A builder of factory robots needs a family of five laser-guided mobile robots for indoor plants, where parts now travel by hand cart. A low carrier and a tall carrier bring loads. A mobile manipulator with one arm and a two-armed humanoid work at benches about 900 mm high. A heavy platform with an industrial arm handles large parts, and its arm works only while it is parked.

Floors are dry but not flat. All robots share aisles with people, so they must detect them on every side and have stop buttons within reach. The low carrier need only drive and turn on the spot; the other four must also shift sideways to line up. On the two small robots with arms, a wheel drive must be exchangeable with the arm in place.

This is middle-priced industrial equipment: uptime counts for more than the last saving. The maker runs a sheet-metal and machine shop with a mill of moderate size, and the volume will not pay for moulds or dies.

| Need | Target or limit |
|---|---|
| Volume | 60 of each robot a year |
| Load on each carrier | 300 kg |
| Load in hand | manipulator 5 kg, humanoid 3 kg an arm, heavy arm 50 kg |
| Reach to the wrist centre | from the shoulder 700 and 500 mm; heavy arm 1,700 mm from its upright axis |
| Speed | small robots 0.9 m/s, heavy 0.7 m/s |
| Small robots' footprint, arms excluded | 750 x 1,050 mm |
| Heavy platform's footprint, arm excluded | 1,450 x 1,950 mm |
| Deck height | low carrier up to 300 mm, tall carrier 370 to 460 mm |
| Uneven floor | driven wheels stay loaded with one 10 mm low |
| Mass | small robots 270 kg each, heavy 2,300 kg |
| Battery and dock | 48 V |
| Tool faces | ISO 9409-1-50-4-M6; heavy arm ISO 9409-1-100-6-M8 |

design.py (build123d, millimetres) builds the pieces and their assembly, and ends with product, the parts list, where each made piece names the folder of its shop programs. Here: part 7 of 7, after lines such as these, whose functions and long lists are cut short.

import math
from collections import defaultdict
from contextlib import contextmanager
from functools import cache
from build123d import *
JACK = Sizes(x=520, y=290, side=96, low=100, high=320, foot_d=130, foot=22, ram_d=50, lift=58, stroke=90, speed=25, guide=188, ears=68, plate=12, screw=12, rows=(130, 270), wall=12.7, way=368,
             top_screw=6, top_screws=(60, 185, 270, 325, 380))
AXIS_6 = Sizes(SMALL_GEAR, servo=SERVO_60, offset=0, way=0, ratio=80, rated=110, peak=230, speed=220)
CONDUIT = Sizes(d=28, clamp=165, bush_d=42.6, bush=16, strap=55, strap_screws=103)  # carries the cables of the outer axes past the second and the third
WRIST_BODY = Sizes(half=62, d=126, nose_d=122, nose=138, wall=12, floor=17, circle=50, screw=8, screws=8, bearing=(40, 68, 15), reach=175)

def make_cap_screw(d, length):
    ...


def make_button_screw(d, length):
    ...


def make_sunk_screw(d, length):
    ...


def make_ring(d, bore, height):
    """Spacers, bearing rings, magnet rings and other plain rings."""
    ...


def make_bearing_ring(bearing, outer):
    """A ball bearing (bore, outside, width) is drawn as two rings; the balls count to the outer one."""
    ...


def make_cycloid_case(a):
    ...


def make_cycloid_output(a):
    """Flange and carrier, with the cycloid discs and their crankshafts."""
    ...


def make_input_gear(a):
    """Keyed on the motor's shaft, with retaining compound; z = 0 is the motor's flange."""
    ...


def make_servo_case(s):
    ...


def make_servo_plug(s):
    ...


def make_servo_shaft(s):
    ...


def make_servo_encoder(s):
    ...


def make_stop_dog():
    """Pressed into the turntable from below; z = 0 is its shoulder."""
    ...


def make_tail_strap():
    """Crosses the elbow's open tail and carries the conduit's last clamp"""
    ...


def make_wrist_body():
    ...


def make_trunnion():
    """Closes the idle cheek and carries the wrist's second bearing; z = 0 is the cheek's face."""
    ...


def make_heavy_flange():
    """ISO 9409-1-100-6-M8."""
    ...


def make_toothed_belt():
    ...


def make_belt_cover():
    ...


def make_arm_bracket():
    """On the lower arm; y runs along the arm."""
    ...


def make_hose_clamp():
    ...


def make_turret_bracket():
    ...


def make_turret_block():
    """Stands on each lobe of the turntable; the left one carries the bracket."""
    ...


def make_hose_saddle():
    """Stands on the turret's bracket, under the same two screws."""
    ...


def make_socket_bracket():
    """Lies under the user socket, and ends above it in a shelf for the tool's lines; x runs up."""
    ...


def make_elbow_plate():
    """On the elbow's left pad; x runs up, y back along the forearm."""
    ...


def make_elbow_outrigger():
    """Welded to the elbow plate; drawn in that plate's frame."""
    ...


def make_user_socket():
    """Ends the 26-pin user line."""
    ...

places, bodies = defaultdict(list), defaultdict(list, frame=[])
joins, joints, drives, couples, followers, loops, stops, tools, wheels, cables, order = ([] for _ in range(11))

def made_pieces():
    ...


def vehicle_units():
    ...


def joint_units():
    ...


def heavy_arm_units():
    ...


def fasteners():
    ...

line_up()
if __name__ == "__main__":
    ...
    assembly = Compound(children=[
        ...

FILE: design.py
        *[place * make_toothed_belt() for place in places["Toothed belt"]],  # Toothed belt
        *[place * make_belt_cover() for place in places["Belt cover"]],  # Belt cover
        *[place * make_wrist_body() for place in places["Wrist body"]],  # Wrist body
        *[place * make_bearing_ring(WRIST_BODY.bearing, True) for place in places["Wrist bearing outer"]],  # Wrist bearing outer
        *[place * make_bearing_ring(WRIST_BODY.bearing, False) for place in places["Wrist bearing inner"]],  # Wrist bearing inner
        *[place * make_trunnion() for place in places["Trunnion"]],  # Trunnion
        *[place * make_cycloid_case(AXIS_6) for place in places["E6 reducer"]],  # E6 reducer
        *[place * make_cycloid_output(AXIS_6) for place in places["E6 output"]],  # E6 output
        *[place * make_input_gear(AXIS_6) for place in places["E6 input gear"]],  # E6 input gear
        *[place * make_servo_case(AXIS_6.servo) for place in places["E6 motor"]],  # E6 motor
        *[place * make_servo_shaft(AXIS_6.servo) for place in places["E6 motor shaft"]],  # E6 motor shaft
        *[place * make_servo_encoder(AXIS_6.servo) for place in places["E6 encoder"]],  # E6 encoder
        *[place * make_servo_plug(AXIS_6.servo) for place in places["E6 plug"]],  # E6 plug
        *[place * make_heavy_flange() for place in places["Heavy tool flange"]],  # Heavy tool flange
        *[place * make_turret_block() for place in places["Bracket block"]],  # Bracket block
        *[place * make_hose_saddle() for place in places["Hose saddle"]],  # Hose saddle
        *[place * make_socket_bracket() for place in places["Socket bracket"]],  # Socket bracket
        *[place * make_turret_bracket() for place in places["Turret bracket"]],  # Turret bracket
        *[place * make_stop_dog() for place in places["Stop dog"]],  # Stop dog
        *[place * make_tail_strap() for place in places["Tail strap"]],  # Tail strap
        *[place * make_ring(CONDUIT.bush_d, CONDUIT.d, CONDUIT.bush) for place in places["Conduit bush"]],  # Conduit bush

        *[place * make_arm_bracket() for place in places["Arm bracket"]],  # Arm bracket
        *[place * make_hose_clamp() for place in places["Hose clamp"]],  # Hose clamp
        *[place * make_elbow_plate() for place in places["Elbow plate"]],  # Elbow plate
        *[place * make_elbow_outrigger() for place in places["Elbow outrigger"]],  # Elbow outrigger
        *[place * make_user_socket() for place in places["User socket"]],  # User socket
        *[place * make_ring(4, 0, 10) for place in places["Dowel 4x10"]],  # Dowel 4x10
        *[place * make_ring(4, 0, 12) for place in places["Dowel 4x12"]],  # Dowel 4x12
        *[place * make_ring(6, 0, 20) for place in places["Dowel 6x20"]],  # Dowel 6x20
        *[place * make_ring(10, 0, 30) for place in places["Dowel 10x30"]],  # Dowel 10x30
        *[place * make_ring(12, 0, 40) for place in places["Dowel 12x40"]],  # Dowel 12x40
        *[place * make_button_screw(3, 10) for place in places["Button screw M3x10"]],  # Button screw M3x10
        *[place * make_button_screw(4, 6) for place in places["Button screw M4x6"]],  # Button screw M4x6
        *[place * make_button_screw(8, 16) for place in places["Button screw M8x16"]],  # Button screw M8x16
        *[place * make_cap_screw(3, 6) for place in places["Screw M3x6"]],  # Screw M3x6
        *[place * make_cap_screw(3, 8) for place in places["Screw M3x8"]],  # Screw M3x8
        *[place * make_cap_screw(3, 10) for place in places["Screw M3x10"]],  # Screw M3x10
        *[place * make_cap_screw(3, 20) for place in places["Screw M3x20"]],  # Screw M3x20
        *[place * make_cap_screw(3, 25) for place in places["Screw M3x25"]],  # Screw M3x25
        *[place * make_cap_screw(3, 30) for place in places["Screw M3x30"]],  # Screw M3x30
        *[place * make_cap_screw(4, 8) for place in places["Screw M4x8"]],  # Screw M4x8
        *[place * make_cap_screw(4, 10) for place in places["Screw M4x10"]],  # Screw M4x10
        *[place * make_cap_screw(4, 12) for place in places["Screw M4x12"]],  # Screw M4x12
        *[place * make_cap_screw(4, 16) for place in places["Screw M4x16"]],  # Screw M4x16
        *[place * make_cap_screw(4, 30) for place in places["Screw M4x30"]],  # Screw M4x30
        *[place * make_cap_screw(4, 35) for place in places["Screw M4x35"]],  # Screw M4x35
        *[place * make_cap_screw(5, 12) for place in places["Screw M5x12"]],  # Screw M5x12
        *[place * make_cap_screw(5, 16) for place in places["Screw M5x16"]],  # Screw M5x16
        *[place * make_cap_screw(5, 20) for place in places["Screw M5x20"]],  # Screw M5x20
        *[place * make_cap_screw(5, 40) for place in places["Screw M5x40"]],  # Screw M5x40
        *[place * make_cap_screw(6, 8) for place in places["Screw M6x8"]],  # Screw M6x8
        *[place * make_cap_screw(6, 10) for place in places["Screw M6x10"]],  # Screw M6x10
        *[place * make_cap_screw(6, 12) for place in places["Screw M6x12"]],  # Screw M6x12
        *[place * make_cap_screw(6, 16) for place in places["Screw M6x16"]],  # Screw M6x16
        *[place * make_cap_screw(6, 20) for place in places["Screw M6x20"]],  # Screw M6x20
        *[place * make_cap_screw(6, 25) for place in places["Screw M6x25"]],  # Screw M6x25
        *[place * make_cap_screw(6, 50) for place in places["Screw M6x50"]],  # Screw M6x50
        *[place * make_cap_screw(8, 16) for place in places["Screw M8x16"]],  # Screw M8x16
        *[place * make_cap_screw(8, 20) for place in places["Screw M8x20"]],  # Screw M8x20
        *[place * make_cap_screw(8, 25) for place in places["Screw M8x25"]],  # Screw M8x25
        *[place * make_cap_screw(8, 30) for place in places["Screw M8x30"]],  # Screw M8x30
        *[place * make_cap_screw(8, 50) for place in places["Screw M8x50"]],  # Screw M8x50
        *[place * make_cap_screw(8, 70) for place in places["Screw M8x70"]],  # Screw M8x70
        *[place * make_cap_screw(10, 20) for place in places["Screw M10x20"]],  # Screw M10x20
        *[place * make_cap_screw(10, 30) for place in places["Screw M10x30"]],  # Screw M10x30
        *[place * make_cap_screw(10, 35) for place in places["Screw M10x35"]],  # Screw M10x35
        *[place * make_cap_screw(10, 40) for place in places["Screw M10x40"]],  # Screw M10x40
        *[place * make_cap_screw(10, 45) for place in places["Screw M10x45"]],  # Screw M10x45
        *[place * make_cap_screw(12, 20) for place in places["Screw M12x20"]],  # Screw M12x20
        *[place * make_cap_screw(12, 25) for place in places["Screw M12x25"]],  # Screw M12x25
        *[place * make_cap_screw(12, 30) for place in places["Screw M12x30"]],  # Screw M12x30
        *[place * make_cap_screw(12, 35) for place in places["Screw M12x35"]],  # Screw M12x35
        *[place * make_cap_screw(12, 45) for place in places["Screw M12x45"]],  # Screw M12x45
        *[place * make_cap_screw(12, 50) for place in places["Screw M12x50"]],  # Screw M12x50
        *[place * make_cap_screw(12, 55) for place in places["Screw M12x55"]],  # Screw M12x55
        *[place * make_cap_screw(16, 45) for place in places["Screw M16x45"]],  # Screw M16x45
        *[place * make_cap_screw(20, 55) for place in places["Screw M20x55"]],  # Screw M20x55
        *[place * make_sunk_screw(6, 25) for place in places["Sunk screw M6x25"]],  # Sunk screw M6x25
        *[place * make_sunk_screw(8, 25) for place in places["Sunk screw M8x25"]],  # Sunk screw M8x25
        *[place * make_sunk_screw(12, 35) for place in places["Sunk screw M12x35"]],  # Sunk screw M12x35
        *[place * make_sunk_screw(12, 45) for place in places["Sunk screw M12x45"]],  # Sunk screw M12x45
    ])

    product = {
        "name": "Family of five laser-guided mobile robots",
        "yearly": 60,
        "pieces": {**made_pieces(), **vehicle_units(), **joint_units(), **heavy_arm_units(), **fasteners()},
        "bodies": bodies, "joins": joins, "joints": joints, "stops": stops, "loops": loops, "couples": couples, "followers": followers,
        "drives": drives, "tools": tools, "order": order,
        "rolls": {"along": [0, -1, 0], "wheels": wheels},
        # Rails of each vehicle. Battery 48 V (A to D 60 A, 150 A for 10 s; E 400 and 800 A) -> red and black leads (25 mm2; E 120) -> contactor box with the main fuse.
        # Ahead of its two contactors, each behind its own fuse, lie the charging socket, the dock's contacts (dead until the charging relay closes) and, switched
        # by the key, the converter: 24 V 10 A for controller, safety unit, radio with its aerial, scanners, camera, lights and fans.
        # Behind the contactors, fused likewise, lie the wheel drivers: a wheel takes 10 A, 30 A at peak, 120 A for four; on E 50 and 150 A, 600 A for four.
        # One orange cable a wheel carries motor (2.5 mm2; E 16), brake and encoder. Green is the fieldbus.
        # Stops. Buttons, scanners and the bumpers' switching strips go in two channels (yellow) to the safety unit. It has every driver brake its motor on a ramp
        # (the vehicles at 1.5 m/s2 at most), and after 1 s takes the torque away in two channels and opens both contactors; the springs then close the brakes at rest.
        # A chopper takes what the motors feed back. Should the ramp fail, the brakes alone stop a small vehicle with 15 N m a wheel, 0.22 g, at which D stays down.
        # Arms of C and D. Arm battery 48 V (120 A, 240 A for 10 s) -> arm contactor box -> red and black cores through every hollow joint. Motors: small 4 A, 7.5 A at peak;
        # large 12 A and wide 18 A, both 24 A at peak. C takes 68 A with every motor at its rating, 111 A at peak, on 6 mm2 silicone cores, and 2.5 mm2 past the elbow;
        # D 84 and 138 A, on 10 mm2 through the waist and 2.5 mm2 in each arm (24 and 45 A). The green bundle beside them holds the CAN pair, both torque-off channels
        # (48 V through the safety unit's contacts), and a 48 V 3 A logic rail from ahead of the contactors,
        # which keeps boards, encoders, grippers and the head's camera alive through a stop.
        # Each board taps them in a crimped splice: power and CAN to its Micro-Fit socket, logic and torque-off (yellow) to its safety socket. It drives its motor (red leads)
        # and its brake (blue leads) and reads both magnet rings. Either torque-off channel cuts its gate supply and its brake.
        # The large board has four contacts and four 0.8 mm2 leads to a phase: 4.5 A each at the wide motor's rating, 6 A at peak.
        # A module's loom is threaded on the bench with bare contacts, which are then latched into the shells of the couplings in the links' hubs.
        # E: the inverter makes 400 V 8 kW (185 A from the battery, on 50 mm2) for the drive rack, and runs only while the wheels stand. One cable a motor carries power, earth and
        # encoder to its main plug, and the brake's cores (blue) on to the second. Inverter, rack and riser are bonded to the deck by yellow-green leads.
        # One fan blows in and the other out. Each jack has one cable for 48 V 15 A and the bus.
        # E's arm runs only once all four jacks bear. With 50 kg the rear then stays down to 18 rad/s2 and 4700 N m on the second axis, in the worst poses:
        # the stop's ramp (0.2 s from full speed) takes 8 rad/s2, and the brake alone 4200 N m. The drive's peak is for the stretched arm.
        # A bundle of cores is drawn as one cable of its cross-section, and cables that share a way lie on one line
        # The head camera's Ethernet pair goes with the bundle through the waist
        # The air lines of E's arm are left out
        "cables": cables,
        "carries": [{"on": ["Low mat-1"], "newtons": 3000}, {"on": ["Base mat-1"], "newtons": 3000}],
        "spec": {"grams": 2680000, "volts": 48},
        "show": [
            {"move": {"roll": 500, "D neck pan": 35}, "seconds": 1.5},
            {"move": {"C1": 60, "C2": 55, "C3": 15, "C4": 20, "C5": 20, "C6": 60, "D waist yaw": 25, "D waist pitch": 15, "D neck pan": 0, "D neck tilt": 20,
                      "DL1": 15, "DL2": 35, "DL3": -10, "DL4": -30, "DL5": 30, "DL6": 40, "DR1": -15, "DR2": -35, "DR3": 10, "DR4": 30, "DR5": -30, "DR6": -40,
                      **{f"E jack {n}": JACK.lift for n in range(1, 5)}}, "seconds": 2.4},
            {"move": {"C grip": 36, "DL grip": 36, "DR grip": 36, "E1": 35, "E2": 65, "E3": -35, "E4": 90, "E5": 45, "E6": 90}, "seconds": 1.4},
            {"move": {"C1": -50, "C2": 20, "C3": 0, "C4": 0, "C5": 40, "C6": 0, "D waist yaw": -20, "D waist pitch": 0, "D neck pan": -25, "D neck tilt": 0,
                      "DL2": 20, "DL5": 0, "DR2": -20, "DR5": 0, "E1": -30, "E2": 35, "E3": -50, "E4": 90, "E5": 70, "E6": -90}, "seconds": 2},
            {"move": {"C grip": 0, "DL grip": 0, "DR grip": 0}, "seconds": 0.5},
        ],
    }
